**Kick-off: tin wind-up duck on a tricycle**

We sell nostalgic tin toys online to adult collectors, and they keep asking for something that performs. The new piece is a clockwork duck in a pointed hat. It rides a tricycle across the floor, its legs pedal, and a propeller spins on its hat. We plan 30,000 a year.

**What it has to do**
- Run at least 5 m on a smooth indoor floor from one winding, with no more than five turns of the key.
- Everything moves from that one winding. No batteries.
- The key will be forced. It has to take 0.2 N m from fingers that wind on after the spring is tight.

**Size and mass**
- At rest, key included: at most 230 mm high, 120 mm long and 110 mm wide. That is our standard carton.
- The propeller may sweep a circle of up to 140 mm while it runs.
- At most 150 g, to stay in the cheap postage band with its packing.

**Getting there in one piece**
- It travels by courier. In its carton it must survive a drop of 0.8 m and still run.
- It arrives complete. The buyer winds it and puts it down. Bent or missing pieces are our main reason for returns.

**Money and maker**
- It sells at about 25 euros, so the works cost has to stay under 6 euros, assembly included.
- The maker is a tin-toy works. Its sheet is decorated flat, before any forming. Assembly is bench work with hand tools and small presses, and nobody there welds or solders.

Please come back with a layout and a check against each of these points, including the ones that only a test can settle.

---

**What one winding has to deliver**

Five metres from five turns means at least 1 m per turn of the key. A 37 mm rear wheel rolls 116 mm per turn. I gear the axle 12 times faster than the key and plan on four turns: 4 × 12 × 116 mm = 5.6 m.

The spring is a strip of 5 × 0.2 mm, 523 mm long. At four turns it gives E·w·t³·2πn / 12L = 33 N mm and stores ½ × 33 × 25.1 = 0.41 J. Spread over 5.6 m, that is a mean push of 0.074 N before losses, for a toy that weighs about 1.2 N. So the sheet has to be thin and the bearings free.

Three other cases matter: a forced key, a dropped carton, and a wound toy lifted off the floor, when the propeller races.

**One spring between two plates**

A second spring in the hat could turn the propeller, but it needs a second key and more bench time, and the brief asks for one winding. One spring drives everything.

A single gear pair of 12:1 with a 12-tooth pinion needs 144 teeth, which is 72 mm across at module 0.5. The deck's top is only 39 mm above the floor. Two steps, 48:12 and 36:12, fit a case 48.5 mm long, 27.4 mm high and 14 mm wide.

The case and its side plate are 0.5 mm DC01 steel, stamped and tabbed together. Shafts run in punched, oiled holes with 0.1 mm of play. The spring's outer end hooks through a slit in the front wall, and the side plate closes that slit. The inner end hooks into an acetal core on the square arbor. A spring-steel click drops into windows of the 0.8 mm main wheel, so the key winds without turning the train.

The main wheel is stamped in one stroke. The smaller gears are moulded; the second wheel and the crown wheel each have their pinion in one piece. The arbor is headed from wire, with a collar inside the left plate, so the key can't be pulled out. The key's wings turn in a 24 mm circle that overlaps the rear wheel in side view, so they stand 6 mm outside its face.

**A propeller that fits the carton**

A crown wheel on the rear axle turns a pinion on the propeller shaft, 27:10. The shaft is one straight 2 mm wire. It leans 2.8° forward, which takes it from the rear axle to the middle of the hat without another gear pair. It has two bearings, a lug bent in from the motor case and the hat's tip. A collar under the hat keeps it in when somebody lifts the toy by its propeller.

Rigid blades on the same 122 mm circle lose. With one blade pointing right, the toy would be 61 + 57 = 118 mm wide over the key, and a carton wall could bend the blade. I hinge three sheet blades in slots near the hub's rim. They hang at rest and fly out with speed.

If a wound toy is lifted, the propeller may reach about 1,500 rpm, and the blade necks then see about 190 MPa. Soft DC01 like the duck's may yield from 140 MPa and let a blade fly off near the holder's face. So the blades are hard tinplate, TH415, also 0.25 mm thick, which yields at about 415 MPa.

They also act as a flywheel. As an air brake they are weak, so the running speed is only an estimate: about 220 rpm at the axle and 590 rpm at the propeller.

**Pedals that the floor turns**

Driving the front axle from the motor would take a train forward from the case, whose front wall is 21.5 mm short of that axle. Instead the front wheel rolls on the floor and turns its own crank, with a 5 mm throw and pins 180° apart.

Each leg is a thigh of 24.5 mm and a shin of 37.7 mm from pin to knee, together 62.2 mm. The pin is at most 54 + 5 = 59 mm from the hip, so the knee never straightens. It opens to about 142° and closes to about 102°.

The crank is bent from one wire, so its pins stay 180° apart. A one-piece wheel passes those bends only through a slot that stays open, and would then sit loose on the axis. The front wheel is therefore two identical polypropylene halves, pressed together over a kink in the finished crank.

**Duck and frame from flat sheet**

The duck is 0.25 mm tinplate (DC01 steel), printed flat. Split front and back, the front half would have to be drawn some 45 mm deep to reach the beak's tip. Split left and right, each half is about 19 mm deep and takes two draws. Seven ears close the seam, and one tab on each half goes through the deck.

The deck is 0.4 mm DC01, and its fork legs come from the same blank. A separate fork could steer, but nothing in the brief asks for turns, and it adds pieces and a pivot. The legs leave the press straight and are swept in to the wheel's hub, with 0.2 mm of play on each side. The column and handlebar are one pressing with three tabs. The rear wheels are moulded in polypropylene and pressed on the axle.

Bought parts are six brass tubular rivets and one nylon sleeve. There is no wiring.

**Closing it up**

1. Load the arbor on the bench, slide it into the case with the spring's hook in its slit, add both shafts, and tab on the side plate.
2. Tab the deck to the motor.
3. Rivet a thigh and an arm to each half of the duck.
4. Close the halves round the finished propeller shaft, lower the duck on the deck and turn its tabs.
5. Fit the column and the front wheel, and pinch the fork's slots behind the crank.
6. Fit shins with feet, then rear wheels, key and blades.

Tabs don't stand repeated bending, so a faulty toy is replaced rather than repaired.

**Against the brief**

- **Size at rest:** met, 205 high, 107 long and 96 mm wide over the key, against 230, 120 and 110.
- **Propeller circle:** met, about 122 mm of 140 with the blades level.
- **Mass:** estimated at 120 g of 150; to be weighed.
- **5 m from five turns:** to be tested. The gearing gives 5.6 m from four turns, and the spring is tight at 4.3, but friction decides. The drag of train, wheels and pedals has yet to be summed against the mean 0.074 N.
- **One winding for everything:** met for wheels and propeller. The pedals depend on the front wheel's grip on the floor, which is to be tested.
- **0.2 N m on the key:** to be tested. The 2.2 mm square stem sees 200 / (0.208 × 2.2³) = 90 MPa. The doubtful places are the key's crimp, the acetal core on the square and the spring's 0.2 mm hooks, whose stresses I still have to work out.
- **0.8 m drop:** to be tested. The key stands 18 mm outside the wheel and the axle ends are long, so the packing should hold the toy by its deck. It isn't designed yet.
- **Arrives complete:** met as far as assembly goes, as nothing is left for the buyer to fit. Whether it arrives unbent is for the drop test.
- **Maker:** met for joining, by tabs, rivets, staking, crimps and press fits alone. Trial draws must show whether the print stands forming.
- **6 euros:** not costed. Tools, material and bench time must be priced for 30,000 a year. One spring, tabs in place of screws, and the fork in the deck's blank all serve it.

Three weak spots stay open. The toy is tall on a 60 mm wheelbase, and a nudge can tip it; the tipping angle is to be worked out. A longer base has room: the rear wheels end 10 mm short of the tail, and the carton leaves 13 mm beyond that. The pedals stop if the front wheel slips; if its grip can't beat the legs' drag, it needs a rubber tyre. The hanging blades clear the duck's eyes by only 1.5 mm, so the packing must hold them off. 
A lost blade I can't accept, as it could fly off near the holder's face. Before release, fully wound toys must race off the floor behind a guard without losing one.

design.py (build123d, millimetres) builds the pieces and their assembly, and ends with product, the parts list, where each made piece names the folder of its shop programs. Its other words: bodies: what moves as one, the first standing still; joins: how the copies of a body hold; joints: a tree, each at 0 in the pose drawn; stops: copies that meet at the end of a range; loops: pins that close a linkage; couples: gears, screws, belts and cables; rolls: how it runs on the floor; springs: their two ends; order: each copy with the way it comes from, and how far; show: about six seconds of the product at work; set: formed after fitting; along: threaded on before the wire is fixed; bends: pressed aside as the other moves; yearly: how many are made in a year; spec: the ratings, loads, sizes and flows of such a product; drives: what moves each axis. Part 1 of 2:

FILE: design.py
"""Tin wind-up duck on a tricycle. The duck looks toward -x; its left, with the key, is -y."""
import math
from functools import cache

from build123d import *


# ---- Stock and fits ----
HEIGHT = 205
TIN = 0.25  # printed tinplate
STRIP = 0.4  # deck, column and legs
PLATE = 0.5  # motor plates
BEND_R = 0.4  # inside radius of folds
WIRE, WIRE_POINT = 2, 0.3  # axles and shafts, and the chamfer at their ends
BEARING = WIRE + 0.1  # plain punched holes, oiled
SEAT_D, SEAT_CONE, KNURL = 1.8, 0.2, 0.4  # reduced shaft ends, and the knurls' pitch: crests of 2.0 pass the bearings
PRESS_BORE, SEAT_BORE = WIRE - 0.05, SEAT_D - 0.08  # of plastic hubs on knurls
TAB_W, TAB_FOLD, TAB_R = 3, 2, 0.2  # tabs: width, folded length, inside radius
SLOT_PLAY = 0.15  # round a tab in its slot
EYELET_D, EYELET_WALL, EYELET_HEAD, EYELET_K = 2, 0.3, 3.2, 0.4  # DIN 7340 form B
EYELET_ROLL, EYELET_HOLE = 3.1, 2.2
PIVOT_GRIP = 1  # of the legs' eyelets, which are set loose

# ---- Wheels and crank ----
REAR_D, REAR_W, REAR_RIBS, REAR_TRACK = 37, 7.4, 40, 70
FRONT_D, FRONT_W, FRONT_RIBS = 35, 7, 28
REAR = (8.5, REAR_D / 2)  # axes across the toy are (x, z)
FRONT = (-51.5, FRONT_D / 2)
TREAD, TYRE_SHOULDER, MIDDLE_RIB = 0.8, 2.4, 1.2
REAR_DISH, FRONT_RING = 8.7, 13  # radii
FRONT_DOME, FRONT_HUB_Y = 1.5, 5.6
WHEEL_WALL, WHEEL_HUB, WHEEL_FILLET = 2, 5, 0.5
AXLE_LEFT, AXLE_RIGHT = -42, 38.5
THROW, CRANK_STRAIGHT, CRANK_PIN, CRANK_END, CRANK_BEND = 5, 9.5, 12.7, 21.5, 2
KINK = 2.4  # a V in the middle of the crank, as high as half its length, which keys and locates the wheel
WHEEL_SLOT, TONGUE_GRIP, SLOT_WALL, SLOT_DRAFT = WIRE + 0.2, 0.08, 1.4, 0.6  # each half passes its crank by a slot, which the other's tongue fills
PINCH, PINCH_GAP = (2.9, 1.2, 1.6), 0.3  # flats that hold a shin's eye between them: width, thickness, length; play on each side
CRANK_ANGLE = -55  # of the left pin, from +x toward +z

# ---- Deck ----
DECK_Z, NOSE_Z, SKIRT, DECK_EDGE = 39, 43, 3, 1.1
DECK_Y, NOSE_Y = 20, 9.4
DECK_TAIL, DECK_CORNER, DECK_SHOULDER, DECK_NECK = 25.5, 21.5, -15, -24
DECK_RADII = ((DECK_CORNER, 2.5), (DECK_SHOULDER, 4), (DECK_NECK, 6))
RAMP, RAMP_R = (-18, -28), 6
RAMP_WINDOW = (-25, -1, 6, 7)  # x, y, length, width
FORK_EDGE = ((0, 25.5), (0.3, 13.5), (-1.2, 6.5), (-3.2, 0), (-1.5, -3.6), (3, -3), (7.6, 5.5), (9.8, 13.5), (10.3, 25.5))  # from the front axle
FORK_KNEES = (31, 21.5)  # between these heights the legs sweep in to the wheel's hub
FORK_SLOT, FORK_PINCH, FORK_LEAN = 2.2, 1.5, 35  # the crank's bearing, and its mouth as pinched
FORK_RELIEF = (1.4, 1.4)  # notches in the skirt beside each leg: width, depth
PINION_WAY = 7  # the hole that the propeller's pinion goes in by

# ---- Column and handlebar ----
COLUMN_FOOT, COLUMN_LEAN, COLUMN_NOSE, COLUMN_CORNER, COLUMN_FLARE = -57, 6.5, 2.2, 1.2, 18.5
COLUMN_EDGE = [(-46, NOSE_Z), (-48.3, 52), (-48.8, 62), (-48.8, 71)]  # the wings' rear edge
COLUMN_TAB_X, COLUMN_TAB_W, COLUMN_HEAD, COLUMN_SLOT = -49.8, 2.6, 1.1, (3.6, 0.9)
HEEL_SLOT_X = -44  # the open slot behind each wing; the heel stands on a web between it and the tab's slot
BAR_D, BAR_BEND, BAR_LEG = 3.4, 3, 1.2
BAR = [(-50.7, 3.5, 78.7), (-52.5, 20, 76.3), (-41.5, 28.8, 76.7)]  # one half of its middle line
BAR_OPEN = 45  # its hollow side looks down and back

# ---- Motor ----
CASE_FRONT, CASE_REAR, CASE_LEFT, CASE_RIGHT, CASE_LOW = -30, 18.5, -5.5, 8.5, 11.2
CASE_TOP = DECK_Z - STRIP
CASE_TABS = (-7, 1)  # x of the tabs that go up through the deck
CASE_LIP, END_TAB_W, END_TAB_FOLD, END_TAB_R, END_SLOT_W = 3.5, 4, 3, 1.8, 4.1
WINDOW_W, WINDOW_TOP = 7.5, 33
WALL_NOTCH, CORNER_NOTCH = (-2, 1.5, 4), 2  # in the top edge, at the front: y from and to, and depth in the wall; size in the right plate
LUG_Z, LUG_R, LUG_HOLE = 22.5, 2.3, SEAT_D + 0.1  # the propeller shaft's foot bearing; its only other one is the hat
BOSS_D, BOSS_H = 4.4, 0.6
ARBOR = (-16, 25.5)
SQUARE, SQUARE_R, ARBOR_HOLE, SQUARE_GRIP = 2.2, 0.4, 2.9, 0.08
JOURNAL, JOURNAL_Y = ARBOR_HOLE - 0.1, -6.6  # the arbor is round from here to its collar, and again at its right end
ARBOR_COLLAR, COLLAR_Y = 4, (-5.4, -4.6)  # in the left plate's dimple, so that the key can't be pulled out
KEY_END, ARBOR_END, KEY_Y, KEY_SPAN = -55, 11, -50, 24
KEY_T, KEY_BAND, KEY_STRAP, KEY_WING, KEY_SWEEP = 1, 8, 4, (5.1, 6), 0.8
MODULE, BACKLASH, SHIFT = 0.5, 0.07, 0.3
MAIN_TEETH, SECOND_TEETH, PINION_TEETH, CROWN_TEETH, TOP_TEETH = 48, 36, 12, 27, 10
TOP_SHIFT, TOP_ROOT, CROWN_TIP, CROWN_FLOAT = 0.2, 1.7, 2.1, 0.15  # long teeth: the crown meshes at both ends of its float
GEAR_HUB, HUB_SEAT, END_FLOAT, DRAFT = 3.8, 2, 0.2, 0.012
SPRING_T, SPRING_W, SPRING_Y, SPRING_PITCH, SPRING_COILS, SPRING_BEND = 0.2, 5, -4.2, 0.8, 10, 0.8
HOOK_Z, HOOK_SLIT, HOOK_TAIL, TANG = 15.5, 0.7, 5, 1.2  # the spring's outer hook, the slit that holds it both ways, and its inner hook
CORE_D, CORE_PLAY, CORE_NOSE, CORE_FLANGE, CORE_FLANGE_Y, CORE_FLANGE_T = 8, 0.1, 0.6, 18, 1, 0.8
MAIN_Y, SECOND_Y, CROWN_Y = 3, 5, 3.45  # left faces of the three wheels
MAIN_T, MAIN_FLOAT = 0.8, 0.1
CLICK_T, CLICK_R, CLICK_W, CLICK_TIP, CLICK_DIP, CLICK_BEND, CLICK_WINDOWS = 0.25, 7, 2.6, 1.7, 20, 1, 6
CLICK_WINDOW, CLICK_SET = (3.4, 3.2), 4  # the arms are set so many degrees toward the wheel, and press on it
SPACER_D, SPACER_BORE, SPACER_L = 6, 1.95, 4
CROWN_RIM, CROWN_DISC, SECOND_W, PINION_W = (6.5, 7.3), 0.9, 1.6, 2.8
TOP_PINION, TOP_HUB = (5.2, 8.2), 11  # its teeth and the end of its hub, from the rear axle
SHAFT_PROUD, WIND_TURNS = 1.5, 4

# ---- Propeller ----
SHAFT_LEAN = 2.8  # it stands on the rear axle's line and leans forward
SHAFT_FOOT = 2.4  # this and the next lengths run from the rear axle
HUB_TOP = 185
SHAFT_COLLAR = (3.4, 173.4, 174.2)  # diameter, from, to: under the hat it keeps the shaft in, and it backs the bush's press
HUB_D, HUB_H, HUB_FLAT, HUB_SLOPE, HUB_EDGE = 26.6, 3, 4.2, 5, 2.3
HUB_SLOT, HUB_ARCH = (9.9, 11, 3.7), 1.2  # from and to this radius, width; an arch on its inner side, whose corners stop the blade
CAP_D, CAP_H, BUSH_D, BUSH_L, BUSH_STAKE = 7.5, 1.6, 3.6, 4, 4.6
BUSH_BORE = WIRE - 0.02  # the knurl bites into it
NECK_W, NECK_ARC, NECK_BRIDGE, NECK_RISE, NECK_CREST = 4.6, 4, 2.2, 8, 0.5
NECK_ROOT, NECK_ROOT_R = (5.5, 0.7), 0.6  # the neck spreads into the blade's rim: width and depth, and the radius of its corners
CURL_W, CURL_FLANK, CURL_R, CURL_TURN, CURL_TAIL = 3.4, 1.6, 1.7, 160, (12, 33)  # the closed eye round the hub's rim; its tail's radius and angle
BLADE_FLARE, CURL_PLAY = 4.5, 0.02  # the play is room for the print; the blades hang flared, 1.5 clear of the duck's eyes
BLADE_LIFT, BLADE_FLY = 90, 70  # until the eye meets the hub; and at full speed
BLADE_ANGLES = (38, 158, 278)

# ---- Legs ----
HIP, HIP_Y, THIGH, THIGH_Y = (-9.5, 51.5), 18.2, 24.5, 17.6
THIGH_ROOT, KNEE_R = 5.3, 3.5
SHIN_Y = 17.05
KNEE = (24.5, 28.7)  # this and the next from the crank pin, with the sole level
SOLE_Z, ANKLE_X, ANKLE_W, EYE_R, FOOT_Y = 3.6, 16.5, 4.6, 2.6, 3.5
FOOT_TAB_X = 9

# ---- Figure ----
SHOULDER, ARM_SPLAY, ARM_LEAN = (-5, 19.4, 110), 10.5, 7
ARM_INSIDE = 0.7  # depth of the inner half to that of the outer
ARM_PAD, PAD_R = 2.9, 3  # the shoulder's rivet pads
EAR_W, EAR_OUT, ARM_EAR_W, ARM_EAR_OUT = 4.6, 1.4, 2.5, 0.8
HIP_LOBE = ((-13, 68), (-16, 58), (-13, 47.3), (-5, 48), (-1, 56), (-2, 68))
SLIT, SLIT_W = ((-14.9, 63.5), (-15.9, 57), (-14.1, 50), (-10.4, 47.2), (-3.9, 49)), 2  # the thigh's way out, round the lobe
FIGURE_TAB, FIGURE_TAB_W = (2, 11.25), 6  # x, y and width of the tab into the deck
HAT_TOP, HAT_HOLE = 193.5, 2.3

# A pressed form is a row of ribs. Each spans the parting plane from (x0, z0) to (x1, z1), stands so high, and is so full (2 is an ellipse).
RUMP = ((36.2, 67.6, 35.2, 68.3, 0.7, 2), (37.3, 65, 32.8, 68.6, 2.8, 2), (36.9, 59.5, 29.5, 67.2, 5.5, 2), (34.2, 52, 25.5, 66, 8.8, 2),
        (28, 43.8, 22, 66.2, 12.2, 2.1), (17, 37.8, 19.2, 67, 15.2, 2.2), (2, 35.8, 17, 68, 17.2, 2.3), (-13, 38, 15.5, 69, 18, 2.3),
        (-22.5, 45.3, 14.3, 70, 18, 2.3), (-26.7, 55, 13.3, 71, 17.8, 2.2), (-27.4, 65, 12.5, 72, 17.6, 2.2), (-25.5, 73, 11, 74, 16, 2.2))
JACKET = ((-25.5, 64.5, 12.5, 66.5, 16, 2.2), (-28.2, 67.5, 15.3, 70, 19.2, 2.2), (-27.3, 80, 13.4, 80, 18.4, 2.2), (-24, 95, 12, 95, 16.8, 2.2),
          (-19.3, 108, 11, 108, 15.6, 2.3), (-16.8, 114, 10.6, 114, 14.4, 2.3), (-14.4, 118, 9.2, 118, 11.6, 2.1), (-11, 121, 6, 121, 8.2, 2))
COLLAR = ((-12.8, 115, 8, 115, 9.5, 2), (-13.8, 120, 9.2, 120, 10.8, 2), (-14, 126.5, 9.6, 126.5, 10.9, 2), (-13, 132, 8.5, 132, 9.5, 2))
HEAD = ((-11, 124, 6.5, 124, 7.8, 2), (-15.2, 130, 12, 130, 12, 2), (-17.2, 136, 15.8, 136, 14, 2.1), (-18.6, 143, 17.8, 143, 14.8, 2.1),
        (-17.4, 150, 17, 150, 14.5, 2.1), (-14, 157.5, 13.9, 157.5, 12.7, 2), (-9, 162, 8.8, 162, 8.5, 2))
HAT = ((-13.8, 155, 13.4, 155, 12.3, 2), (-12.9, 162, 12.4, 162, 11.7, 2), (-11.8, 164, 11.4, 164, 10.8, 2), (-7.5, 176, 7.8, 176, 7.4, 2),
       (-3, HAT_TOP, 3, HAT_TOP, 3, 2))
BEAK = ((-44.6, 146.3, -44.6, 145.3, 0.7, 2), (-43.8, 147.5, -43.8, 143.4, 3, 2), (-41, 148, -41, 140.9, 5.3, 2.1), (-35, 147.1, -35, 137.6, 7.5, 2.2),
        (-28, 146.7, -28, 135, 9.3, 2.2), (-21, 147.8, -21, 132.8, 11.2, 2.2), (-14, 149, -14, 131.8, 13.4, 2.2), (-8, 148, -8, 133.5, 15.3, 2.3),
        (-4, 146, -4, 136, 14.5, 2.3), (-2, 144, -2, 138, 10, 2.3))
ARM = ((-0.5, 7, 1, 7, 0.7, 2), (-4.5, 5.5, 5, 5.8, 2.3, 2.2), (-6.6, 1, 8.2, 1, 3.2, 2.4), (-6.2, -7, 10.8, -7, 3.4, 2.4), (-5.2, -13, 12, -17, 3.5, 2.4),
       (-6, -16, 8.5, -26.3, 3.5, 2.4), (-9, -18.3, -1, -31.7, 3.5, 2.4), (-14, -20.3, -11, -34.2, 3.5, 2.4), (-19.5, -22, -19, -35, 3.6, 2.4),
       (-22.3, -24, -21.5, -33.3, 2.9, 2.3), (-24.5, -23.8, -23.3, -37.5, 3.2, 2.4), (-30, -23.2, -29.5, -38.2, 3.8, 2.5), (-36, -24.7, -36, -38, 3.2, 2.4),
       (-38.8, -27.5, -38.5, -35.5, 2, 2.2), (-39.7, -30.7, -39.6, -32, 0.8, 2))  # from the shoulder rivet
BLADE = ((-0.9, 0, 0.9, 0, 0.7, 2), (-4.4, -1.2, 4.4, -1.2, 1.7, 3), (-7.4, -5, 7.4, -5, 2.5, 3.5), (-9, -11, 9, -11, 2.7, 4), (-11, -23, 11, -23, 2.7, 4.5),
         (-12.2, -33, 12.2, -33, 2.7, 4.5), (-10.3, -40, 10.3, -40, 2.5, 4), (-5.5, -44.3, 5.5, -44.3, 1.7, 3), (-0.9, -45.5, 0.9, -45.5, 0.7, 2))
FOOT_SIDE = ((-2.4, 7.9, -0.8, 7.9, 0.8, 2), (-4.6, 7.3, 4.5, 6.6, 3.8, 3), (-6.2, 5.7, 12.5, 4.4, 5, 4), (-6.3, 4.1, 19.5, 3.3, 5.2, 4.5), (-5.8, 2.6, 21.7, 1.9, 5.3, 5))
FOOT = (*FOOT_SIDE, (-7.2, 0, 22.5, 0, 5.4, 5), *((a, -b, c, -d, h, n) for a, b, c, d, h, n in FOOT_SIDE[::-1]))

# Embossing: x, z, half length, half width, slant, height
CREST = ((10.5, 146, 14, 8, 90, 0.9),)
POMPOMS = ((0.5, 180, 6.5, 5, 90, 1), (0.5, 190.5, 3.5, 2.6, 90, 0.5))
LAPEL = ((-17.5, 97, 15, 5, 62, 1.1),)
BILL = ((-25, 141.3, 21, 1.6, -6, -0.7),)
WING = ((-17, 56, 13, 9, 90, -2.4), (-2, 56, 15, 10, 90, 1.5), (10, 62, 22, 4, 0, 0.7), (14, 55.5, 22, 3.6, 14, 0.7), (13, 48, 17, 3.4, 10, 0.7))
FINGERS = tuple((x, -35.5, 6.5, 1.3, 90, -0.7) for x in (-26.5, -29.8, -33.1))
WEBS = ((-3, 2.8, 15, 2.8, -6, -0.7), (-3, -2.8, 15, 2.8, 6, -0.7), (24, 0, 26, 14, 0, -1.6))
BLISTERS = (((-7.6, 4.8, 150.3), 8.5), ((-7.8, 4.2, 124.6), 5.3), ((-9.6, 4.9, 113.6), 6.2))  # the eye and the bow tie's two loops: centre, radius
COLLAR_BEADS, BEAD_DEPTH = 14, 0.06  # the depth is a share of the collar's radius
HAND_NOTCH = ((-35, -34.2), (-36.2, -30.6), (-42, -32.6), (-41, -36.4))
FINGER_GAP, FINGER_GAP_Z = 1, -37  # between the fingers' tips: width, and where it ends

# The ears along a seam: the form, which end of its ribs, and the place
SEAM = ((HAT, 0, (-8, 176)), (HAT, 1, (8, 176)), (BEAK, 1, (-35, 137)), (JACKET, 0, (-24, 95)), (JACKET, 1, (11, 104)), (RUMP, 0, (-25, 49)), (RUMP, 0, (31, 47)))
ARM_SEAM = ((ARM, 0, (-6, -6)), (ARM, 0, (-13, -20)), (ARM, 1, (12, -13)), (ARM, 1, (-3, -32)))

DOWN = (Align.CENTER, Align.CENTER, Align.MAX)
UP = (Align.CENTER, Align.CENTER, Align.MIN)


# ---- Helpers ----
def block(x0, x1, y0, y1, z0, z1):
    return Solid.make_box(x1 - x0, y1 - y0, z1 - z0, Plane((x0, y0, z0)))


def across(y):
    """A sketch plane with the toy's x and z; it extrudes toward -y."""
    return Plane.XZ.offset(-y)


def on_axis(axis, y, turn=0):
    """Places a piece whose z runs across the toy, toward its right."""
    return Pos(axis[0], y, axis[1]) * Rot(0, turn, 0) * Rot(-90, 0, 0)


def heading(a, b):
    return math.degrees(math.atan2(b[1] - a[1], b[0] - a[0]))


def polar(r, angle, centre=(0, 0)):
    return centre[0] + r * math.cos(math.radians(angle)), centre[1] + r * math.sin(math.radians(angle))


def apex(a, from_a, b, from_b, side):
    """The third corner of a triangle over a and b."""
    base = math.dist(a, b)
    return polar(from_a, heading(a, b) + side * math.degrees(math.acos((from_a**2 + base**2 - from_b**2) / (2 * from_a * base))), a)


def traced(line, thickness):
    """The section of a sheet with this middle line."""
    with BuildSketch() as section:
        trace(line.edges(), thickness)
    return section.sketch.clean()


def folded(points, thickness, radius):
    """The section of a sheet that is folded at these corners of its middle line."""
    with BuildLine() as middle:
        FilletPolyline(*points, radius=radius + thickness / 2)
    return traced(middle.line, thickness)


def tab_length(thickness, through, fold=TAB_FOLD):
    return through + fold + thickness / 2 - (2 - math.pi / 2) * (TAB_R + thickness / 2)


def tab(thickness, through, turned, width=TAB_W, fold=TAB_FOLD, corner=0):
    """A tab that rises along z through a sheet, and is turned over toward +x."""
    with BuildPart() as part:
        if turned:
            top = through + thickness / 2
            extrude(Plane.XZ * folded([(0, 0), (0, top), (fold, top)], thickness, TAB_R), width / 2, both=True)
        else:
            Box(thickness, width, tab_length(thickness, through, fold), align=UP)
        if corner:
            along, normal = (Axis.X, Axis.Z) if turned else (Axis.Z, Axis.X)
            fillet(part.edges().filter_by(normal).group_by(along)[-1], corner)
    return part.part


def ear(out, width, round_sheet=0, back=0, turned=False):
    """A seam ear in the parting plane, along x. A long one is turned round the other piece's edge, and back."""
    root, r = -0.6 * TIN, (round_sheet + TIN) / 2
    with BuildPart() as part:
        if turned:
            with BuildLine() as middle:
                Line((root, TIN / 2), (out, TIN / 2))
                CenterArc((out, TIN / 2 - r), r, 90, -180)
                Line((out, TIN / 2 - 2 * r), (out - back, TIN / 2 - 2 * r))
            extrude(traced(middle.line, TIN), width / 2, both=True)
        else:
            add(block(root, out + (math.pi * r + back if back else 0), 0, TIN, -width / 2, width / 2))
    return part.part


def blend(rows, step):
    """Ribs at even steps, on smooth curves through the given ones."""
    spans = [max(math.dist((*a[:2], a[4]), (*b[:2], b[4])), math.dist(a[2:5], b[2:5])) for a, b in zip(rows, rows[1:])]
    rates = [[(v - u) / h for u, v in zip(a, b)] for a, b, h in zip(rows, rows[1:], spans)]
    slopes = [rates[0], *([2 * p * q / (p + q) if p * q > 0 else 0 for p, q in zip(a, b)] for a, b in zip(rates, rates[1:])), rates[-1]]
    count, ribs = round(sum(spans) / step), []
    for i in range(count + 1):
        s, k = i * sum(spans) / count, 0
        while k < len(spans) - 1 and s > spans[k]:
            s, k = s - spans[k], k + 1
        t, h = s / spans[k], spans[k]
        ribs.append([(1 + 2 * t) * (1 - t) ** 2 * a + t * (1 - t) ** 2 * h * p + t * t * (3 - 2 * t) * b + t * t * (t - 1) * h * q
                     for a, b, p, q in zip(rows[k], rows[k + 1], slopes[k], slopes[k + 1])])
    return ribs


def rib_points(rib, count, mounds, beads, depth):
    x0, z0, x1, z1, high, full = rib
    points = []
    for k in range(count + 1):
        angle = k * math.pi / count
        c, s = math.cos(angle), abs(math.sin(angle))
        r = (abs(c) ** full + s**full) ** (-1 / full) * (1 - BEAD_DEPTH * s * math.sin(beads * angle / 2) ** 2)
        x, y, z = x0 + (x1 - x0) * (1 - r * c) / 2, high * r * s, z0 + (z1 - z0) * (1 - r * c) / 2
        for mx, mz, long, wide, slant, rise in mounds:
            u, v = polar(math.dist((x, z), (mx, mz)), heading((mx, mz), (x, z)) - slant)
            y += rise * r * s * max(1 - (u / long) ** 2 - (v / wide) ** 2, 0) ** 2
        points.append(Vector(x, y * depth, z))
    return points


@cache
def pressed(rows, wall, step=2, count=24, mounds=(), beads=0, depth=1):
    """The solid under a pressed form, on the +y side of its parting plane. With wall: the room inside the sheet."""
    def past_parting(points):
        first, last = (Vector(p.X, -p.Y, p.Z) for p in (points[1], points[-2]))
        return [first, *points, last]

    net = [past_parting(rib_points(rib, count, mounds, beads, depth)) for rib in blend(rows, step)]
    middles = [(row[1] + row[-2]) / 2 for row in net]
    sections = []
    for i, row in enumerate(net):
        before, after = max(i - 1, 0), min(i + 1, len(net) - 1)
        normals = [(net[after][k] - net[before][k]).cross(row[k + 1] - row[k - 1]).normalized() for k in range(1, count + 2)]
        inward = -wall if normals[count // 2].Y > 0 else wall
        points = [p + n * inward for p, n in zip(row[1:], normals)]
        if i in (before, after):  # the two ends are flat
            way = (row[-2] - row[1]).cross(Vector(0, 1, 0)).normalized()
            way *= math.copysign(1, way.dot(middles[before + after - i] - middles[i]))
            points = [p + way * (wall - (p - row[1]).dot(way)) for p in points]
        points = past_parting(points)
        sections.append(Wire([Edge.make_spline(points, parameters=list(range(count + 3))), Edge.make_line(points[-1], points[0])]))
    return Solid.make_loft(sections).cut(block(-250, 250, -20, 0, -250, 250))


def on_seam(rows, end, near):
    """The place on a form's rim, at the ribs' first (0) or second (1) end, that is nearest to a point; its x looks outward."""
    ribs = blend(rows, 0.5)
    rim = [tuple(rib[2 * end:2 * end + 2]) for rib in ribs]
    k = min(range(2, len(rim) - 2), key=lambda i: math.dist(rim[i], near))
    out = heading(rim[k - 2], rim[k + 2]) + 90
    if math.cos(math.radians(out - heading(ribs[k][2 - 2 * end:4 - 2 * end], rim[k]))) < 0:
        out += 180
    return Pos(rim[k][0], 0, rim[k][1]) * Rot(0, -out, 0)


def gear_outline(teeth, shift, dedendum=1.25):
    """Involute teeth of 20 degrees; one of them lies on +x."""
    pitch, pressure = MODULE * teeth / 2, math.radians(20)
    base, root, tip = pitch * math.cos(pressure), pitch + MODULE * (shift - dedendum), pitch + MODULE * (shift + 1)
    start = max(base, root)

    def half(r):
        a = math.acos(min(base / r, 1))
        return math.degrees((MODULE * (math.pi / 2 + 2 * shift * math.tan(pressure)) - BACKLASH) / (2 * pitch) + math.tan(pressure) - pressure - math.tan(a) + a)

    with BuildSketch() as outline:
        with BuildLine():
            for k in range(teeth):
                at = 360 * k / teeth
                for side in (-1, 1):
                    ThreePointArc(*(polar(r, at + side * half(r)) for r in (start, (start + tip) / 2, tip)))
                    if root < start:
                        Line(polar(root, at + side * half(start)), polar(start, at + side * half(start)))
                Line(polar(tip, at - half(tip)), polar(tip, at + half(tip)))
                Line(polar(root, at + half(start)), polar(root, at + 360 / teeth - half(start)))
        make_face()
    return outline.sketch


# ---- Places that follow from the sizes ----
SECOND = apex(ARBOR, MODULE * (MAIN_TEETH + PINION_TEETH) / 2, REAR, MODULE * (SECOND_TEETH + PINION_TEETH) / 2, 1)
SHAFT = Pos(REAR[0], 0, REAR[1]) * Rot(0, -SHAFT_LEAN, 0)
ARM_PLACE = Pos(SHOULDER) * Rot(0, 0, -ARM_SPLAY) * Rot(ARM_LEAN, 0, 0)
LEFT_ARM_PLACE = Pos(SHOULDER[0], -SHOULDER[1], SHOULDER[2]) * Rot(0, 0, ARM_SPLAY) * Rot(-ARM_LEAN, 0, 0)
SEAM_EARS, ARM_EARS = ([on_seam(*place) for place in seam] for seam in (SEAM, ARM_SEAM))
FOOT_EARS = [on_seam(FOOT, 1, (FOOT_TAB_X, side * 5)) for side in (1, -1)]
FIGURE_TAB_PLACE = Pos(FIGURE_TAB[0], FIGURE_TAB[1], DECK_Z + TIN / 2) * Rot(0, 0, 90) * Rot(180, 0, 0)


def shaft_x(z):
    return REAR[0] - (z - REAR[1]) * math.tan(math.radians(SHAFT_LEAN))


# ---- Figure ----
@cache
def figure_form(wall):
    """The right half of the duck, solid."""
    with BuildPart() as form:
        add(pressed(RUMP, wall, 2.2, 36, WING))
        add(pressed(JACKET, wall, 1.6, 28, LAPEL))
        add(pressed(COLLAR, wall, 1.5, 42, (), COLLAR_BEADS))
        add(pressed(HEAD, wall, 1.6, 28, CREST))
        add(pressed(HAT, wall, 1.2, 18, POMPOMS))
        add(pressed(BEAK, wall, 1.4, 28, BILL))
        for centre, radius in BLISTERS:
            with Locations(centre):
                Sphere(radius - wall)
        with BuildSketch(across(HIP_Y - wall)):  # the flat lobe that carries the hip
            with BuildLine():
                FilletPolyline(*HIP_LOBE, radius=4)
                Line(HIP_LOBE[-1], HIP_LOBE[0])
            make_face()
            offset(amount=-wall / 2)
        extrude(amount=6, taper=-35)
        with BuildSketch(Plane(ARM_PLACE * Pos(0, -ARM_PAD - wall, 0) * Rot(90, 0, 0))):  # pad for the arm
            Circle(PAD_R - wall / 2)
        extrude(amount=4, taper=-25)
        add([block(-50, 50, -1, 30, 0, DECK_Z), block(-60, 60, -20, 0, 0, HEIGHT)], mode=Mode.SUBTRACT)
    return form.part


def figure_openings():
    """The slit round the hip's lobe, and the propeller shaft's bearing in the hat."""
    with BuildPart() as slit:
        with BuildSketch(across(HIP_Y + 2)):
            with BuildLine(mode=Mode.PRIVATE) as middle:
                arc = ThreePointArc(*SLIT[:3])
                for end in SLIT[3:]:
                    arc = TangentArc(arc @ 1, end, tangent=arc % 1)
            add(traced(middle.line, SLIT_W))
        extrude(amount=12)
    return [slit.part, Pos(shaft_x(HAT_TOP), 0, HAT_TOP) * Solid.make_cylinder(HAT_HOLE / 2, 2, Plane.XY.offset(-1))]


@cache
def figure_shell():
    with BuildPart() as shell:
        add(figure_form(0))
        add(figure_form(TIN), mode=Mode.SUBTRACT)
        add(figure_openings(), mode=Mode.SUBTRACT)
        with Locations(Pos(HIP[0], HIP_Y, HIP[1]) * Rot(90, 0, 0), ARM_PLACE * Pos(0, -ARM_PAD, 0) * Rot(90, 0, 0)):
            Cylinder(EYELET_HOLE / 2, 2, mode=Mode.SUBTRACT)
    return shell.part


def figure_ears(long, turned=False):
    return [place * (ear(EAR_OUT, EAR_W, TIN, EAR_OUT - 0.1, turned) if long else ear(EAR_OUT, EAR_W)) for place in SEAM_EARS]


def figure_tab(turned=False):
    return FIGURE_TAB_PLACE * tab(TIN, STRIP + TIN / 2, turned, FIGURE_TAB_W)


def figure_half(long_ears, turned):
    with BuildPart() as half:
        add(figure_shell())
        add([*figure_ears(long_ears, turned), figure_tab(turned)])
    return half.part


def make_figure_right(turned=True):
    return figure_half(False, turned)


def make_figure_left(turned=True):
    return mirrored(figure_half(True, turned))


def mirrored(shape):
    with BuildPart() as other:
        add(mirror(shape, Plane.XZ, mode=Mode.PRIVATE))
    return other.part


# ---- Arms: an outer and an inner half ----
@cache
def arm_form(inner, wall):
    with BuildPart() as form:
        add(pressed(ARM, wall, 1, 14, FINGERS, 0, ARM_INSIDE if inner else 1))
        if inner:
            with BuildSketch(across(ARM_PAD - wall)):  # rivet pad
                Circle(PAD_R - wall / 2)
            extrude(amount=2, taper=-20)
    return form.part


def hand_notches():
    """Between thumb and fingers, for the handlebar; and between the fingers' tips."""
    with BuildPart() as notches:
        with BuildSketch(Plane.XZ):
            Polygon(*HAND_NOTCH, align=None)
            with Locations(*((x, FINGER_GAP_Z - 1.5) for x, *_ in FINGERS)):
                SlotOverall(3, FINGER_GAP, rotation=90)
        extrude(amount=5, both=True)
    return notches.solids()


@cache
def arm_shell(inner):
    with BuildPart() as shell:
        add(arm_form(inner, 0))
        add(arm_form(inner, TIN), mode=Mode.SUBTRACT)
        add(hand_notches(), mode=Mode.SUBTRACT)
        if inner:
            with Locations(across(ARM_PAD)):
                Cylinder(EYELET_HOLE / 2, 2, mode=Mode.SUBTRACT)
    return shell.part


def arm_ears(inner, turned=False):
    return [place * (ear(ARM_EAR_OUT, ARM_EAR_W, TIN, ARM_EAR_OUT - 0.15, turned) if inner else ear(ARM_EAR_OUT, ARM_EAR_W)) for place in ARM_EARS]


def arm_half(inner, turned=False):
    with BuildPart() as half:
        add(arm_shell(inner))
        add(arm_ears(inner, turned))
    return half.part


def make_right_arm_outer():
    return arm_half(False)


def make_right_arm_inner(turned=True):
    return mirrored(arm_half(True, turned))


def make_left_arm_outer():
    return mirrored(arm_half(False))


def make_left_arm_inner(turned=True):
    return arm_half(True, turned)


def eyelet(grip):
    """A DIN 7340 tubular rivet as set; its flange lies on z = 0."""
    with BuildPart() as rivet:
        Cylinder(EYELET_HEAD / 2, EYELET_K, align=UP)
        Cylinder(EYELET_D / 2, grip, align=DOWN)
        with Locations((0, 0, -grip)):
            Cylinder(EYELET_ROLL / 2, EYELET_K, align=DOWN)
        Hole(EYELET_D / 2 - EYELET_WALL)
        fillet(rivet.edges().group_by(Axis.Z)[-1], 0.8 * EYELET_WALL)
    return rivet.part


def make_leg_eyelet():
    return eyelet(PIVOT_GRIP)


def make_shoulder_eyelet():
    return eyelet(2 * TIN)


# ---- Legs ----
def make_thigh():
    with BuildPart() as thigh:
        with BuildSketch():
            lean = math.degrees(math.asin((THIGH_ROOT - KNEE_R) / THIGH))
            Circle(THIGH_ROOT)
            with Locations((THIGH, 0)):
                Circle(KNEE_R)
            Polygon(polar(THIGH_ROOT, lean - 90), polar(KNEE_R, lean - 90, (THIGH, 0)), polar(KNEE_R, 90 - lean, (THIGH, 0)), polar(THIGH_ROOT, 90 - lean), align=None)
            with Locations((0, 0), (THIGH, 0)):
                Circle(EYELET_HOLE / 2, mode=Mode.SUBTRACT)
        extrude(amount=STRIP / 2, both=True)
    return thigh.part


SHIN_FOLD = BEND_R + STRIP / 2  # from the middle plane of a flange to where its fold begins
FOOT_PLACE = Pos(0, FOOT_Y, SOLE_Z) * Rot(90, 0, 0)


def sole_outline():
    """The sole is the foot's outline, less reliefs for the two folds."""
    ribs = blend(FOOT, 1.2)
    toes, heel = ([(rib[k], FOOT_Y + rib[k + 1]) for rib in ribs] for k in (0, 2))
    with BuildSketch() as sole:
        with BuildLine():
            Spline(*toes)
            Spline(*heel)
            Line(toes[0], heel[0])
            Line(toes[-1], heel[-1])
        make_face()
        with Locations((0, SHIN_FOLD)):
            Rectangle(2 * EYE_R + 1.6, 8, align=(Align.CENTER, Align.MAX), mode=Mode.SUBTRACT)
        with Locations((ANKLE_X - ANKLE_W / 2 - 0.8, SHIN_FOLD)):
            Rectangle(12, 8, align=(Align.MIN, Align.MAX), mode=Mode.SUBTRACT)
    return sole.sketch


def shin_upright():
    """From the top of its fold to the knee."""
    low = SOLE_Z + BEND_R
    lean = heading((ANKLE_X, low), KNEE)
    with BuildSketch() as upright:
        Polygon((ANKLE_X - ANKLE_W / 2, low), (ANKLE_X + ANKLE_W / 2, low), polar(KNEE_R - 0.2, lean - 90, KNEE), polar(KNEE_R - 0.2, lean + 90, KNEE), align=None)
        with Locations(KNEE):
            Circle(KNEE_R - 0.2)
            Circle(EYELET_HOLE / 2, mode=Mode.SUBTRACT)
    return upright.sketch


def shin_eye():
    with BuildSketch() as eye:
        Circle(EYE_R)
        Rectangle(2 * EYE_R, SOLE_Z - STRIP - BEND_R, align=(Align.CENTER, Align.MIN))
        Circle(WIRE / 2 + 0.1, mode=Mode.SUBTRACT)
    return eye.sketch


def make_right_shin():
    middle = SOLE_Z - STRIP / 2
    with BuildPart() as shin:
        extrude(Plane.XY.offset(SOLE_Z) * sole_outline(), -STRIP, dir=(0, 0, 1))
        for flange, x, width, way in ((shin_upright(), ANKLE_X, ANKLE_W, 1), (shin_eye(), 0, 2 * EYE_R, -1)):
            extrude(Plane.XZ * flange, STRIP / 2, both=True)
            with BuildLine(mode=Mode.PRIVATE) as fold:
                CenterArc((SHIN_FOLD, middle + way * SHIN_FOLD), SHIN_FOLD, 180, 90 * way)
            extrude(Plane.YZ.offset(x) * traced(fold.line, STRIP), width / 2, both=True)
    return shin.part


def make_left_shin():
    return mirrored(make_right_shin())


def foot_form(wall):
    return pressed(FOOT, wall, 0.9, 24, WEBS)


def foot_ears(turned=False):
    return [place * ear(0.15, ARM_EAR_W, STRIP, 1.6, turned) for place in FOOT_EARS]


def foot_notch(side):
    """Where the shin comes up."""
    return block(ANKLE_X - ANKLE_W / 2 - 0.3, ANKLE_X + ANKLE_W / 2 + 1.2, -1, 8, *sorted((side * (FOOT_Y - 1.2), side * 8)))


def foot(side, turned):
    with BuildPart() as shell:
        add(foot_form(0))
        add(foot_form(TIN), mode=Mode.SUBTRACT)
        add(foot_notch(side), mode=Mode.SUBTRACT)
        add(foot_ears(turned))
    return shell.part


def make_right_foot(turned=True):
    return foot(1, turned)


def make_left_foot(turned=True):
    return foot(-1, turned)


# ---- Propeller ----
HUB_FALL = math.tan(math.radians(HUB_SLOPE))
HINGE = (HUB_SLOT[1], -(HUB_SLOT[1] - HUB_FLAT) * HUB_FALL)  # the slot's outer edge: radius, and height from the hub's top
SLOT_SPAN = (HUB_SLOT[1] - HUB_SLOT[0], TIN - (HUB_SLOT[1] - HUB_SLOT[0]) * HUB_FALL)
CURL_SLOPE = heading((0, 0), SLOT_SPAN) + math.degrees(math.asin((TIN + CURL_PLAY) / math.hypot(*SLOT_SPAN)))  # the eye lies on that edge and under the inner one


def hub_form(wall):
    rim = HUB_D / 2 - wall
    with BuildPart() as form:
        with BuildSketch(Plane.XZ) as section:
            Polygon((0, -HUB_H), (rim, -HUB_H), (rim, -wall - (rim - HUB_FLAT) * HUB_FALL), (HUB_FLAT, -wall), (0, -wall), align=None)
            fillet(section.vertices().group_by(Axis.X)[-1].sort_by(Axis.Y)[-1], HUB_EDGE - wall)
        revolve(axis=Axis.Z)
    return form.part


def hub_slots():
    with BuildSketch() as slots:
        with PolarLocations(HUB_SLOT[0], len(BLADE_ANGLES)):
            Rectangle(HUB_SLOT[1] - HUB_SLOT[0], HUB_SLOT[2], align=(Align.MIN, Align.CENTER))
        with PolarLocations(HUB_SLOT[0] - HUB_ARCH / 4, len(BLADE_ANGLES)):
            Circle(HUB_ARCH)
    return slots.sketch


def make_hub():
    with BuildPart() as hub:
        add(hub_form(0))
        add(hub_form(TIN), mode=Mode.SUBTRACT)
        Hole(BUSH_D / 2)
        extrude(hub_slots(), 2 * HUB_H, both=True, mode=Mode.SUBTRACT)
    return hub.part


def make_hub_bush(turned=True):
    ring = 0.6
    longer = 0 if turned else ring * (BUSH_STAKE**2 - BUSH_D**2) / (BUSH_D**2 - BUSH_BORE**2)
    with BuildPart() as bush:
        Cylinder(CAP_D / 2, CAP_H, align=UP)
        fillet(bush.edges().sort_by(Axis.Z)[-1], 0.4)
        Cylinder(BUSH_D / 2, BUSH_L + longer, align=DOWN)
        if turned:
            with Locations((0, 0, -TIN)):  # staked under the hub
                Cylinder(BUSH_STAKE / 2, ring, align=DOWN)
        Cylinder(BUSH_BORE / 2, 2 * BUSH_L, align=DOWN, mode=Mode.SUBTRACT)
        chamfer(bush.edges().group_by(Axis.Z)[0].sort_by(SortBy.RADIUS)[0], WIRE_POINT)
    return bush.part


def neck_lines():
    """The middle lines of a blade's neck and of its eye, as (y, z) from the top of the blade.
    The neck arches over the hub's rim, and its shoulders lie beside the slot; the eye goes through and closes on the blade."""
    with BuildLine() as neck:
        arch = JernArc((TIN / 2, 0), (0, 1), NECK_ARC, 90 - NECK_RISE - BLADE_FLARE)
        bridge = Line(arch @ 1, arch @ 1 + arch % 1 * NECK_BRIDGE)
        crest = JernArc(bridge @ 1, bridge % 1, NECK_CREST + TIN / 2, NECK_RISE + CURL_SLOPE)
    with BuildLine() as eye:
        flank = Line(crest @ 1, crest @ 1 + crest % 1 * CURL_FLANK)
        curl = JernArc(flank @ 1, flank % 1, CURL_R, CURL_TURN - CURL_SLOPE)
        JernArc(curl @ 1, curl % 1, *CURL_TAIL)
    return neck.wire(), eye.wire()


def blade_form(wall):
    return pressed(BLADE, wall, 1.2, 20)


def blade_neck(turned=False):
    lines, start = neck_lines(), 0
    with BuildPart() as neck:
        with BuildSketch(across(TIN)):
            Rectangle(*NECK_ROOT, align=(Align.CENTER, Align.MAX))
            with GridLocations(NECK_W + 2 * NECK_ROOT_R, 0, 2, 1):
                Circle(NECK_ROOT_R, mode=Mode.SUBTRACT)
        extrude(amount=TIN)
        for line, width in zip(lines, (NECK_W, CURL_W)):
            if turned:
                extrude(Plane.YZ * traced(line, TIN), width / 2, both=True)
            else:
                add(block(-width / 2, width / 2, 0, TIN, start, start + line.length))
                start += line.length
    return neck.part


def make_blade(turned=True):
    with BuildPart() as blade:
        add(blade_form(0))
        add(blade_neck(turned))
        add(blade_form(TIN), mode=Mode.SUBTRACT)
    return blade.part


def blade_place(angle):
    """The crest of the neck lies on the outer edge of the hub's slot."""
    crest = neck_lines()[1] @ 0
    contact = polar((TIN + CURL_PLAY) / 2, CURL_SLOPE - BLADE_FLARE - 90, (crest.X, crest.Y))
    return hinge_place(angle) * Rot(BLADE_FLARE, 0, 0) * Pos(0, -contact[0], -contact[1])


def hinge_place(angle):
    return SHAFT * Pos(0, 0, HUB_TOP) * Rot(0, 0, angle - 90) * Pos(0, *HINGE)


def shaft_profile(*lengths):
    """Half the section of a shaft, from its lengths (diameter, from, to); both ends are pointed."""
    rim = [(diameter / 2, z) for diameter, *ends in lengths for z in ends]
    (r0, z0), (r1, z1) = rim[0], rim[-1]
    return [(0, z0), (r0 - WIRE_POINT, z0), (r0, z0 + WIRE_POINT), *rim[1:-1], (r1, z1 - WIRE_POINT), (r1 - WIRE_POINT, z1), (0, z1)]


def shaft(profile):
    with BuildPart() as rod:
        with BuildSketch(Plane.XZ):
            Polygon(*profile, align=None)
        revolve(axis=Axis.Z)
    return rod.part


PROPELLER_SHAFT = shaft_profile((SEAT_D, SHAFT_FOOT, TOP_HUB - WIRE_POINT), (WIRE, TOP_HUB - WIRE_POINT + SEAT_CONE, SHAFT_COLLAR[1]), SHAFT_COLLAR, (WIRE, SHAFT_COLLAR[2], HUB_TOP))


def make_propeller_shaft():
    return shaft(PROPELLER_SHAFT)


# ---- Deck ----
def deck_level(drop):
    """The line of the deck's top, seen from the side."""
    with BuildLine() as level:
        FilletPolyline((35, DECK_Z - drop), (RAMP[0], DECK_Z - drop), (RAMP[1], NOSE_Z - drop), (-70, NOSE_Z - drop), radius=RAMP_R)
    return level.line


@cache
def deck_form(wall):
    nose = FRONT[0]
    with BuildPart() as form:
        with BuildSketch(Plane.XY.offset(5)) as plan:
            with BuildLine():
                for side in (1, -1):
                    Polyline(*((x, side * y) for x, y in ((DECK_CORNER, DECK_Y), (DECK_SHOULDER, DECK_Y), (DECK_NECK, NOSE_Y), (nose, NOSE_Y))))
                ThreePointArc((DECK_CORNER, DECK_Y), (DECK_TAIL, 0), (DECK_CORNER, -DECK_Y))
                ThreePointArc((nose, NOSE_Y), (nose - NOSE_Y, 0), (nose, -NOSE_Y))
            make_face()
            for x, radius in DECK_RADII:
                fillet([v for v in plan.vertices() if abs(v.X - x) < 0.01], radius)
            offset(amount=-wall)
        extrude(amount=45, dir=(0, 0, 1))
        with BuildSketch(Plane.XZ):
            with BuildLine():
                add(deck_level(wall))
                Polyline((35, DECK_Z - wall), (35, 60), (-70, 60), (-70, NOSE_Z - wall))
            make_face()
        extrude(amount=30, both=True, mode=Mode.SUBTRACT)
        top = [f for f in form.faces() if f.normal_at().Z > 0.5]
        fillet([e for f in top for e in f.edges() if sum(e in g.edges() for g in top) == 1], DECK_EDGE - wall)
    return form.part


FORK_SWEEP = (NOSE_Y - STRIP / 2, FRONT_HUB_Y + END_FLOAT + STRIP / 2)  # y of a leg's middle, at the skirt and at its tip
FORK_TAKE_UP = math.hypot(FORK_SWEEP[0] - FORK_SWEEP[1], FORK_KNEES[0] - FORK_KNEES[1]) - (FORK_KNEES[0] - FORK_KNEES[1])


def fork_leg(closed):
    """A leg seen from the side, with the crank's bearing. Before it is swept in it is longer, and the bearing's mouth is open."""
    axle = (FRONT[0], FRONT[1] - (0 if closed else FORK_TAKE_UP))
    edge = [(axle[0] + x, z + (FRONT[1] if FRONT[1] + z >= FORK_KNEES[0] else axle[1])) for x, z in FORK_EDGE]
    with BuildSketch() as leg:
        with BuildLine():
            Spline(*edge[:4])
            ThreePointArc(*edge[3:6])
            Spline(*edge[5:])
            Line(edge[-1], edge[0])
        make_face()
        with Locations(Pos(*axle) * Rot(0, 0, -FORK_LEAN)):
            Circle(FORK_SLOT / 2, mode=Mode.SUBTRACT)
            Rectangle(FORK_PINCH if closed else FORK_SLOT, 6, align=(Align.CENTER, Align.MAX), mode=Mode.SUBTRACT)
    return leg.sketch


def fork_reliefs():
    """Seen from the side; they part each leg from the skirt."""
    width, depth = FORK_RELIEF
    with BuildSketch() as reliefs:
        with Locations(*((FRONT[0] + x + way * (width / 2 - 0.4), NOSE_Z - SKIRT) for (x, _), way in ((FORK_EDGE[0], -1), (FORK_EDGE[-1], 1)))):
            SlotOverall(2 * depth, width, rotation=90)
    return reliefs.sketch


def deck_trim(closed):
    """What lies below the skirt and round the fork legs, seen from the side."""
    with BuildSketch() as air:
        with BuildLine():
            add(deck_level(SKIRT))
            Polyline((35, DECK_Z - SKIRT), (35, 0), (-70, 0), (-70, NOSE_Z - SKIRT))
        make_face()
        add(fork_reliefs())
        add(fork_leg(closed), mode=Mode.SUBTRACT)
    return air.sketch


def wing_y(x):
    """Of the middle of a column's wing, at the deck."""
    return COLUMN_NOSE + (x - COLUMN_FOOT) * math.tan(math.radians(COLUMN_FLARE)) - STRIP / 2 / math.cos(math.radians(COLUMN_FLARE))


def column_tabs():
    """Where the column's nose and wings go through the deck; x of each place looks outward."""
    wings = (Pos(COLUMN_TAB_X, side * wing_y(COLUMN_TAB_X), NOSE_Z) * Rot(0, 0, side * (90 + COLUMN_FLARE)) for side in (1, -1))
    return [Pos(COLUMN_FOOT + STRIP / 2, 0, NOSE_Z) * Rot(0, 0, 180), *wings]


def deck_openings():
    with BuildSketch() as holes:
        with Locations(RAMP_WINDOW[:2]):
            RectangleRounded(*RAMP_WINDOW[2:], 0.8)
        with Locations((shaft_x(DECK_Z), 0)):
            Circle(PINION_WAY / 2)
        with Locations(*((x, y) for x in CASE_TABS for y in (CASE_LEFT + PLATE / 2, CASE_RIGHT - PLATE / 2))):
            Rectangle(TAB_W + 2 * SLOT_PLAY, PLATE + 2 * SLOT_PLAY)
        with Locations(*((FIGURE_TAB[0], side * FIGURE_TAB[1]) for side in (1, -1))):
            Rectangle(FIGURE_TAB_W + 4 * SLOT_PLAY, TIN + 2 * SLOT_PLAY)
        with Locations(*(Pos(0, 0, -NOSE_Z) * place for place in column_tabs())):
            Rectangle(*COLUMN_SLOT[::-1])
        with Locations(*((HEEL_SLOT_X, side * wing_y(COLUMN_EDGE[0][0])) for side in (1, -1))):
            Rectangle(*COLUMN_SLOT)
    return holes.sketch


def make_deck(closed=True):
    """The legs leave the press straight. They are swept in over an anvil before the wheel goes in, and pinched behind its crank."""
    with BuildPart() as deck:
        add(deck_form(0))
        add(deck_form(STRIP), mode=Mode.SUBTRACT)
        if closed:
            (top, low), (skirt, tip) = FORK_KNEES, FORK_SWEEP
            split(bisect_by=Plane.XY.offset(top + 2))
            for side in (1, -1):
                leg = folded([(side * y, z) for y, z in ((skirt, top + 2), (skirt, top), (tip, low), (tip, 5))], STRIP, 5)
                extrude(Plane.YZ.offset(FRONT[0]) * leg, 12, both=True)
        extrude(Plane.XZ * deck_trim(closed), 30, both=True, mode=Mode.SUBTRACT)
        extrude(Plane.XY.offset(DECK_Z - 1) * deck_openings(), 8, dir=(0, 0, 1), mode=Mode.SUBTRACT)
    return deck.part


# ---- Column and handlebar, one pressing ----
COLUMN_DIE = Rot(0, BAR_OPEN, 0)  # from the toy into the die, whose z is the pull
BAR_PULL = Vector(-math.sin(math.radians(BAR_OPEN)), 0, math.cos(math.radians(BAR_OPEN)))


def bar_stations():
    """For each straight and bend of the handlebar: middle, side and rise of its sections, which stand along the pull."""
    with BuildLine() as middle:
        FilletPolyline(*((x, -y, z) for x, y, z in BAR[::-1]), *BAR, radius=BAR_BEND)
    for edge in middle.wire().order_edges():
        steps = (0, 1) if edge.geom_type == GeomType.LINE else (0, 0.25, 0.5, 0.75, 1)
        sides = [(edge % t).cross(BAR_PULL) for t in steps]
        yield [(edge @ t, side.normalized(), BAR_PULL / side.length) for t, side in zip(steps, sides)]


def along_bar(section):
    """The solid that a section sweeps along the handlebar."""
    lengths = [Solid.make_loft([section(*station) for station in stations]) for stations in bar_stations()]
    return lengths[0].fuse(*lengths[1:])


def bar_arch(middle, side, rise, r):
    """The half round of the handlebar at one station."""
    return Edge.make_bezier(*(middle + (side * u + rise * v) * r for u, v in ((1, 0), (1, 2), (-1, 2), (-1, 0))), weights=[3, 1, 1, 3])


def joined(points):
    return [Edge.make_line(p, q) for p, q in zip(points, points[1:])]


def bar_section(*station):
    outer, inner = (bar_arch(*station, r) for r in (BAR_D / 2, BAR_D / 2 - STRIP))
    legs = [joined([a @ end, a @ end - BAR_PULL * BAR_LEG, b @ end - BAR_PULL * BAR_LEG, b @ end]) for a, b, end in ((outer, inner, 1), (inner, outer, 0))]
    return Wire([outer, *legs[0], inner, *legs[1]])

def column_section(wall):
    """A flat nose and two wings, open to the rear."""
    nose = (COLUMN_FOOT, COLUMN_NOSE)
    tail = polar(40, COLUMN_FLARE, nose)
    with BuildSketch(Plane.XY.offset(NOSE_Z)) as section:
        Polygon((nose[0], -nose[1]), (tail[0], -tail[1]), tail, nose, align=None)
        fillet(section.vertices().group_by(Axis.X)[0], COLUMN_CORNER)
        offset(amount=-wall)
    return section.sketch


def column_tab(place, turned):
    return place * Rot(180, 0, 0) * tab(STRIP, STRIP, turned, COLUMN_TAB_W)


def column_form(wall):
    """It leans back, and its head slopes into the handlebar."""
    bar = Vector(BAR[0][0], 0, BAR[0][2])
    with BuildPart() as form:
        extrude(column_section(wall), 40, dir=Vector(0, 0, 1).rotate(Axis.Y, COLUMN_LEAN))
        split(bisect_by=Plane(bar + BAR_PULL * (COLUMN_HEAD - wall), z_dir=-BAR_PULL))
        split(bisect_by=Plane(bar, z_dir=BAR_PULL.rotate(Axis.Y, -90)))
    return form.part


def column_trim():
    """What is cut off behind the wings, seen from the side."""
    rim = polar(BAR_D / 2 - STRIP / 2, 180 + BAR_OPEN, BAR[0][::2])
    leg = polar(BAR_LEG - STRIP / 2, BAR_OPEN - 90, rim)
    with BuildSketch() as scrap:
        with BuildLine():
            edge = Spline(*COLUMN_EDGE)
            Polyline(edge @ 1, leg, rim, polar(10, BAR_OPEN, rim), (0, 80), (0, NOSE_Z), edge @ 0)
        make_face()
    return scrap.sketch


def make_column(turned=True):
    with BuildPart() as column:
        add(column_form(0))
        extrude(Plane.XZ * column_trim(), 20, both=True, mode=Mode.SUBTRACT)
        with Locations(Pos(BAR[0][0], 0, BAR[0][2]) * Rot(90, 0, 0)):
            Cylinder(BAR_D / 2 - STRIP / 2, 20, mode=Mode.SUBTRACT)
        add(along_bar(bar_section))
        add(column_form(STRIP), mode=Mode.SUBTRACT)
        add([column_tab(place, turned) for place in column_tabs()])
    with BuildPart() as in_die:
        add(COLUMN_DIE * column.part)
    return in_die.part


# ---- Wheels and axles ----
def tread_groove(radius, width, start):
    """One groove, from start beside the middle plane out over the shoulder."""
    with BuildPart() as groove:
        for z, floor, wide in ((start, TREAD, 0.7), (width / 2 - 1.3, TREAD + 0.25, 0.8), (width / 2 + 0.1, TREAD + 1.9, 0.9)):
            with BuildSketch(Plane.XY.offset(z)):
                Polygon((radius - floor, -wide / 2), (radius + 1, -wide / 2 - 0.75), (radius + 1, wide / 2 + 0.75), (radius - floor, wide / 2), align=None)
        loft(ruled=True)
    return groove.part


def tyre_flank(r, side):
    return (r, 0), (r - 0.55, side - math.copysign(TYRE_SHOULDER / 2, side)), (r - TYRE_SHOULDER, side)


def corners_at(sketch, points):
    return [v for v in sketch.vertices() if any(math.dist((v.X, abs(v.Y)), (x, abs(y))) < 0.01 for x, y in points)]


def make_rear_wheel():
    """Its outer face looks along +z."""
    r, side, hub, bore = REAR_D / 2, REAR_W / 2, WHEEL_HUB / 2, SEAT_BORE / 2
    floor, rim = side - 2.2, r - TYRE_SHOULDER
    core = [(hub, floor - WHEEL_WALL), (REAR_DISH + 1.2, floor - WHEEL_WALL), (REAR_DISH + 1.7, side - WHEEL_WALL), (rim - 1.3, side - WHEEL_WALL)]  # the inner side is cored out
    with BuildPart() as wheel:
        with BuildSketch(Plane.XZ) as section:
            with BuildLine():
                for way in (1, -1):
                    ThreePointArc(*tyre_flank(r, way * side))
                Polyline((rim, side), (REAR_DISH, side), (REAR_DISH - 0.5, floor), (hub - 0.3, floor), (hub - 0.5, floor + 0.5), (bore, floor + 0.5),
                         (bore, 0.4 - side), (bore + 0.4, -side), (hub - 0.1, -side), *core, (rim - 1, -side), (rim, -side))
            make_face()
            fillet(corners_at(section, [*core, (REAR_DISH, side), (REAR_DISH - 0.5, floor)]), WHEEL_FILLET)
        revolve(axis=Axis.Z)
        groove = tread_groove(r, REAR_W, 0)
        groove = groove.fuse(groove.mirror(Plane.XY))
        with PolarLocations(0, REAR_RIBS, 180 / REAR_RIBS):
            add(groove, mode=Mode.SUBTRACT)
    return wheel.part


DOME = [(FRONT_RING - 0.6, FRONT_W / 2), ((FRONT_RING + WHEEL_HUB / 2) / 2, FRONT_W / 2 + 0.65 * FRONT_DOME), (WHEEL_HUB / 2, FRONT_W / 2 + FRONT_DOME)]


def front_wheel_form():
    """One half of the front wheel, solid and without tread."""
    r, side = FRONT_D / 2, FRONT_W / 2
    with BuildPart() as form:
        with BuildSketch(Plane.XZ):
            with BuildLine():
                ThreePointArc(*tyre_flank(r, side))
                Line((r - TYRE_SHOULDER, side), (FRONT_RING + 0.6, side))
                ThreePointArc((FRONT_RING + 0.6, side), (FRONT_RING, side - 0.45), DOME[0])
                ThreePointArc(*DOME)
                Polyline(DOME[-1], (WHEEL_HUB / 2 - 0.3, FRONT_HUB_Y), (0, FRONT_HUB_Y), (0, 0), (r, 0))
            make_face()
        revolve(axis=Axis.Z)
    return form.part


def wheel_slot(width, way):
    """From the axle to past the crank pin, along x."""
    with BuildSketch() as slot:
        with Locations((way * THROW / 2, 0)):
            SlotCenterToCenter(THROW, width)
    return slot.sketch


def make_front_wheel_half():
    """Two of them are pressed together over the finished crank, with their lugs staggered."""
    r, side, bore = FRONT_D / 2, FRONT_W / 2, PRESS_BORE / 2
    whole = front_wheel_form()
    core = [(r - TYRE_SHOULDER - 0.4, side - WHEEL_WALL), *((x, z - WHEEL_WALL) for x, z in DOME)]
    with BuildPart() as hollow:
        with BuildSketch(Plane.XZ) as section:
            with BuildLine():
                ThreePointArc(*core[1:])
                Polyline(core[1], core[0], (r - TYRE_SHOULDER, 0), (0, 0), (0, core[-1][1]), core[-1])
            make_face()
            fillet(corners_at(section, core[:1]), WHEEL_FILLET)
        revolve(axis=Axis.Z)
        with BuildSketch(mode=Mode.PRIVATE) as round_kink:
            SlotCenterPoint((0, KINK / 3), (0, 0), WHEEL_SLOT + 2 * SLOT_WALL + 0.2)
        for wall in (round_kink.sketch, wheel_slot(WHEEL_SLOT + 2 * SLOT_WALL, -1), wheel_slot(WHEEL_SLOT + TONGUE_GRIP, 1)):  # the last is the tongue's root
            extrude(wall, side, taper=-1, mode=Mode.SUBTRACT)
    with BuildPart() as tongue:  # it ends flush with the other half's face
        extrude(wheel_slot(WHEEL_SLOT + TONGUE_GRIP, 1), -FRONT_HUB_Y, taper=SLOT_DRAFT)
        add(whole.mirror(Plane.XY), mode=Mode.INTERSECT)
        add(block(-WIRE, WIRE / 2, -WIRE, WIRE, -FRONT_W, 0), mode=Mode.SUBTRACT)
    with BuildPart() as wheel:
        add(whole)
        add(hollow.part, mode=Mode.SUBTRACT)
        groove = tread_groove(r, FRONT_W, MIDDLE_RIB / 2)
        with PolarLocations(0, FRONT_RIBS, 90 / FRONT_RIBS):
            add(groove, mode=Mode.SUBTRACT)
        with BuildSketch():
            add(wheel_slot(WHEEL_SLOT, -1))
            with Locations((-bore / 2, 0)):
                Rectangle(2 * WIRE, 2 * WIRE, align=(Align.MIN, Align.CENTER), mode=Mode.SUBTRACT)
        extrude(amount=FRONT_HUB_Y, taper=SLOT_DRAFT, mode=Mode.SUBTRACT)
        Cylinder(bore, FRONT_HUB_Y, align=UP, mode=Mode.SUBTRACT)
        with BuildSketch(Plane.YZ):  # pocket for the kink
            Polygon((0, 0), (KINK + 0.3, 0), (KINK + 0.3, KINK / 2), (0, 1.5 * KINK + 0.3), align=None)
        extrude(amount=bore, both=True, mode=Mode.SUBTRACT)
        add(tongue.part)
    return wheel.part


WHEEL_SEAT = REAR_TRACK / 2 - REAR_W / 2 + SEAT_CONE  # the rear wheels stop on these shoulders
REAR_AXLE = shaft_profile((SEAT_D, AXLE_LEFT, -WHEEL_SEAT - SEAT_CONE), (WIRE, -WHEEL_SEAT, WHEEL_SEAT), (SEAT_D, WHEEL_SEAT + SEAT_CONE, AXLE_RIGHT))


def make_rear_axle():
    return shaft(REAR_AXLE)


def crank_corners():
    left = [(THROW, 0, -CRANK_END), (THROW, 0, -CRANK_PIN), (0, 0, -CRANK_STRAIGHT), (0, 0, -KINK)]
    return [*left, (0, KINK, 0), *((-x, y, -z) for x, y, z in left[::-1])]


def make_crank_axle(pinched=True):
    """Each pin is pinched on both sides of its shin's eye."""
    wide, thick, long = PINCH
    with BuildPart() as crank:
        with BuildLine() as line:
            FilletPolyline(*crank_corners(), radius=CRANK_BEND)
        with BuildSketch(Plane(crank_corners()[0])):
            Circle(WIRE / 2)
        sweep(path=line.wire())
        if pinched:
            for side in (1, -1):
                for way in (1, -1):
                    middle = Plane((-side * THROW, 0, side * SHIN_Y + way * (STRIP / 2 + PINCH_GAP + long / 2)))
                    with Locations(middle):
                        Box(2 * WIRE, 2 * WIRE, long, mode=Mode.SUBTRACT)
                    with BuildSketch(middle):
                        SlotOverall(wide, thick)
                    extrude(amount=long / 2, both=True)
    return crank.part


# ---- Motor ----
CASE_MID = (CASE_LOW + CASE_TOP) / 2
FOLD = PLATE + BEND_R  # a fold begins this far from its far face


def plate_holes(arbor_hole):
    with BuildSketch() as holes:
        with Locations(SECOND, REAR):
            Circle(BEARING / 2)
        with Locations(ARBOR):
            Circle(arbor_hole / 2)
    return holes.sketch


def arbor_boss(y, way):
    """The dimple round the arbor in a plate whose outer face lies at y: what is added, and what is taken from its back."""
    return [Solid.make_cone(BOSS_D / 2 + BOSS_H, BOSS_D / 2, BOSS_H, Plane((ARBOR[0], y - way * sunk, ARBOR[1]), z_dir=(0, way, 0))) for sunk in (0, PLATE)]


def case_window():
    """Where the propeller shaft's lug is cut from the left plate."""
    low = LUG_Z + PLATE - FOLD
    with BuildSketch() as window:
        with Locations((shaft_x(LUG_Z) - 0.7, low)):
            Rectangle(WINDOW_W, WINDOW_TOP - low, align=(Align.CENTER, Align.MIN))
    return window.sketch
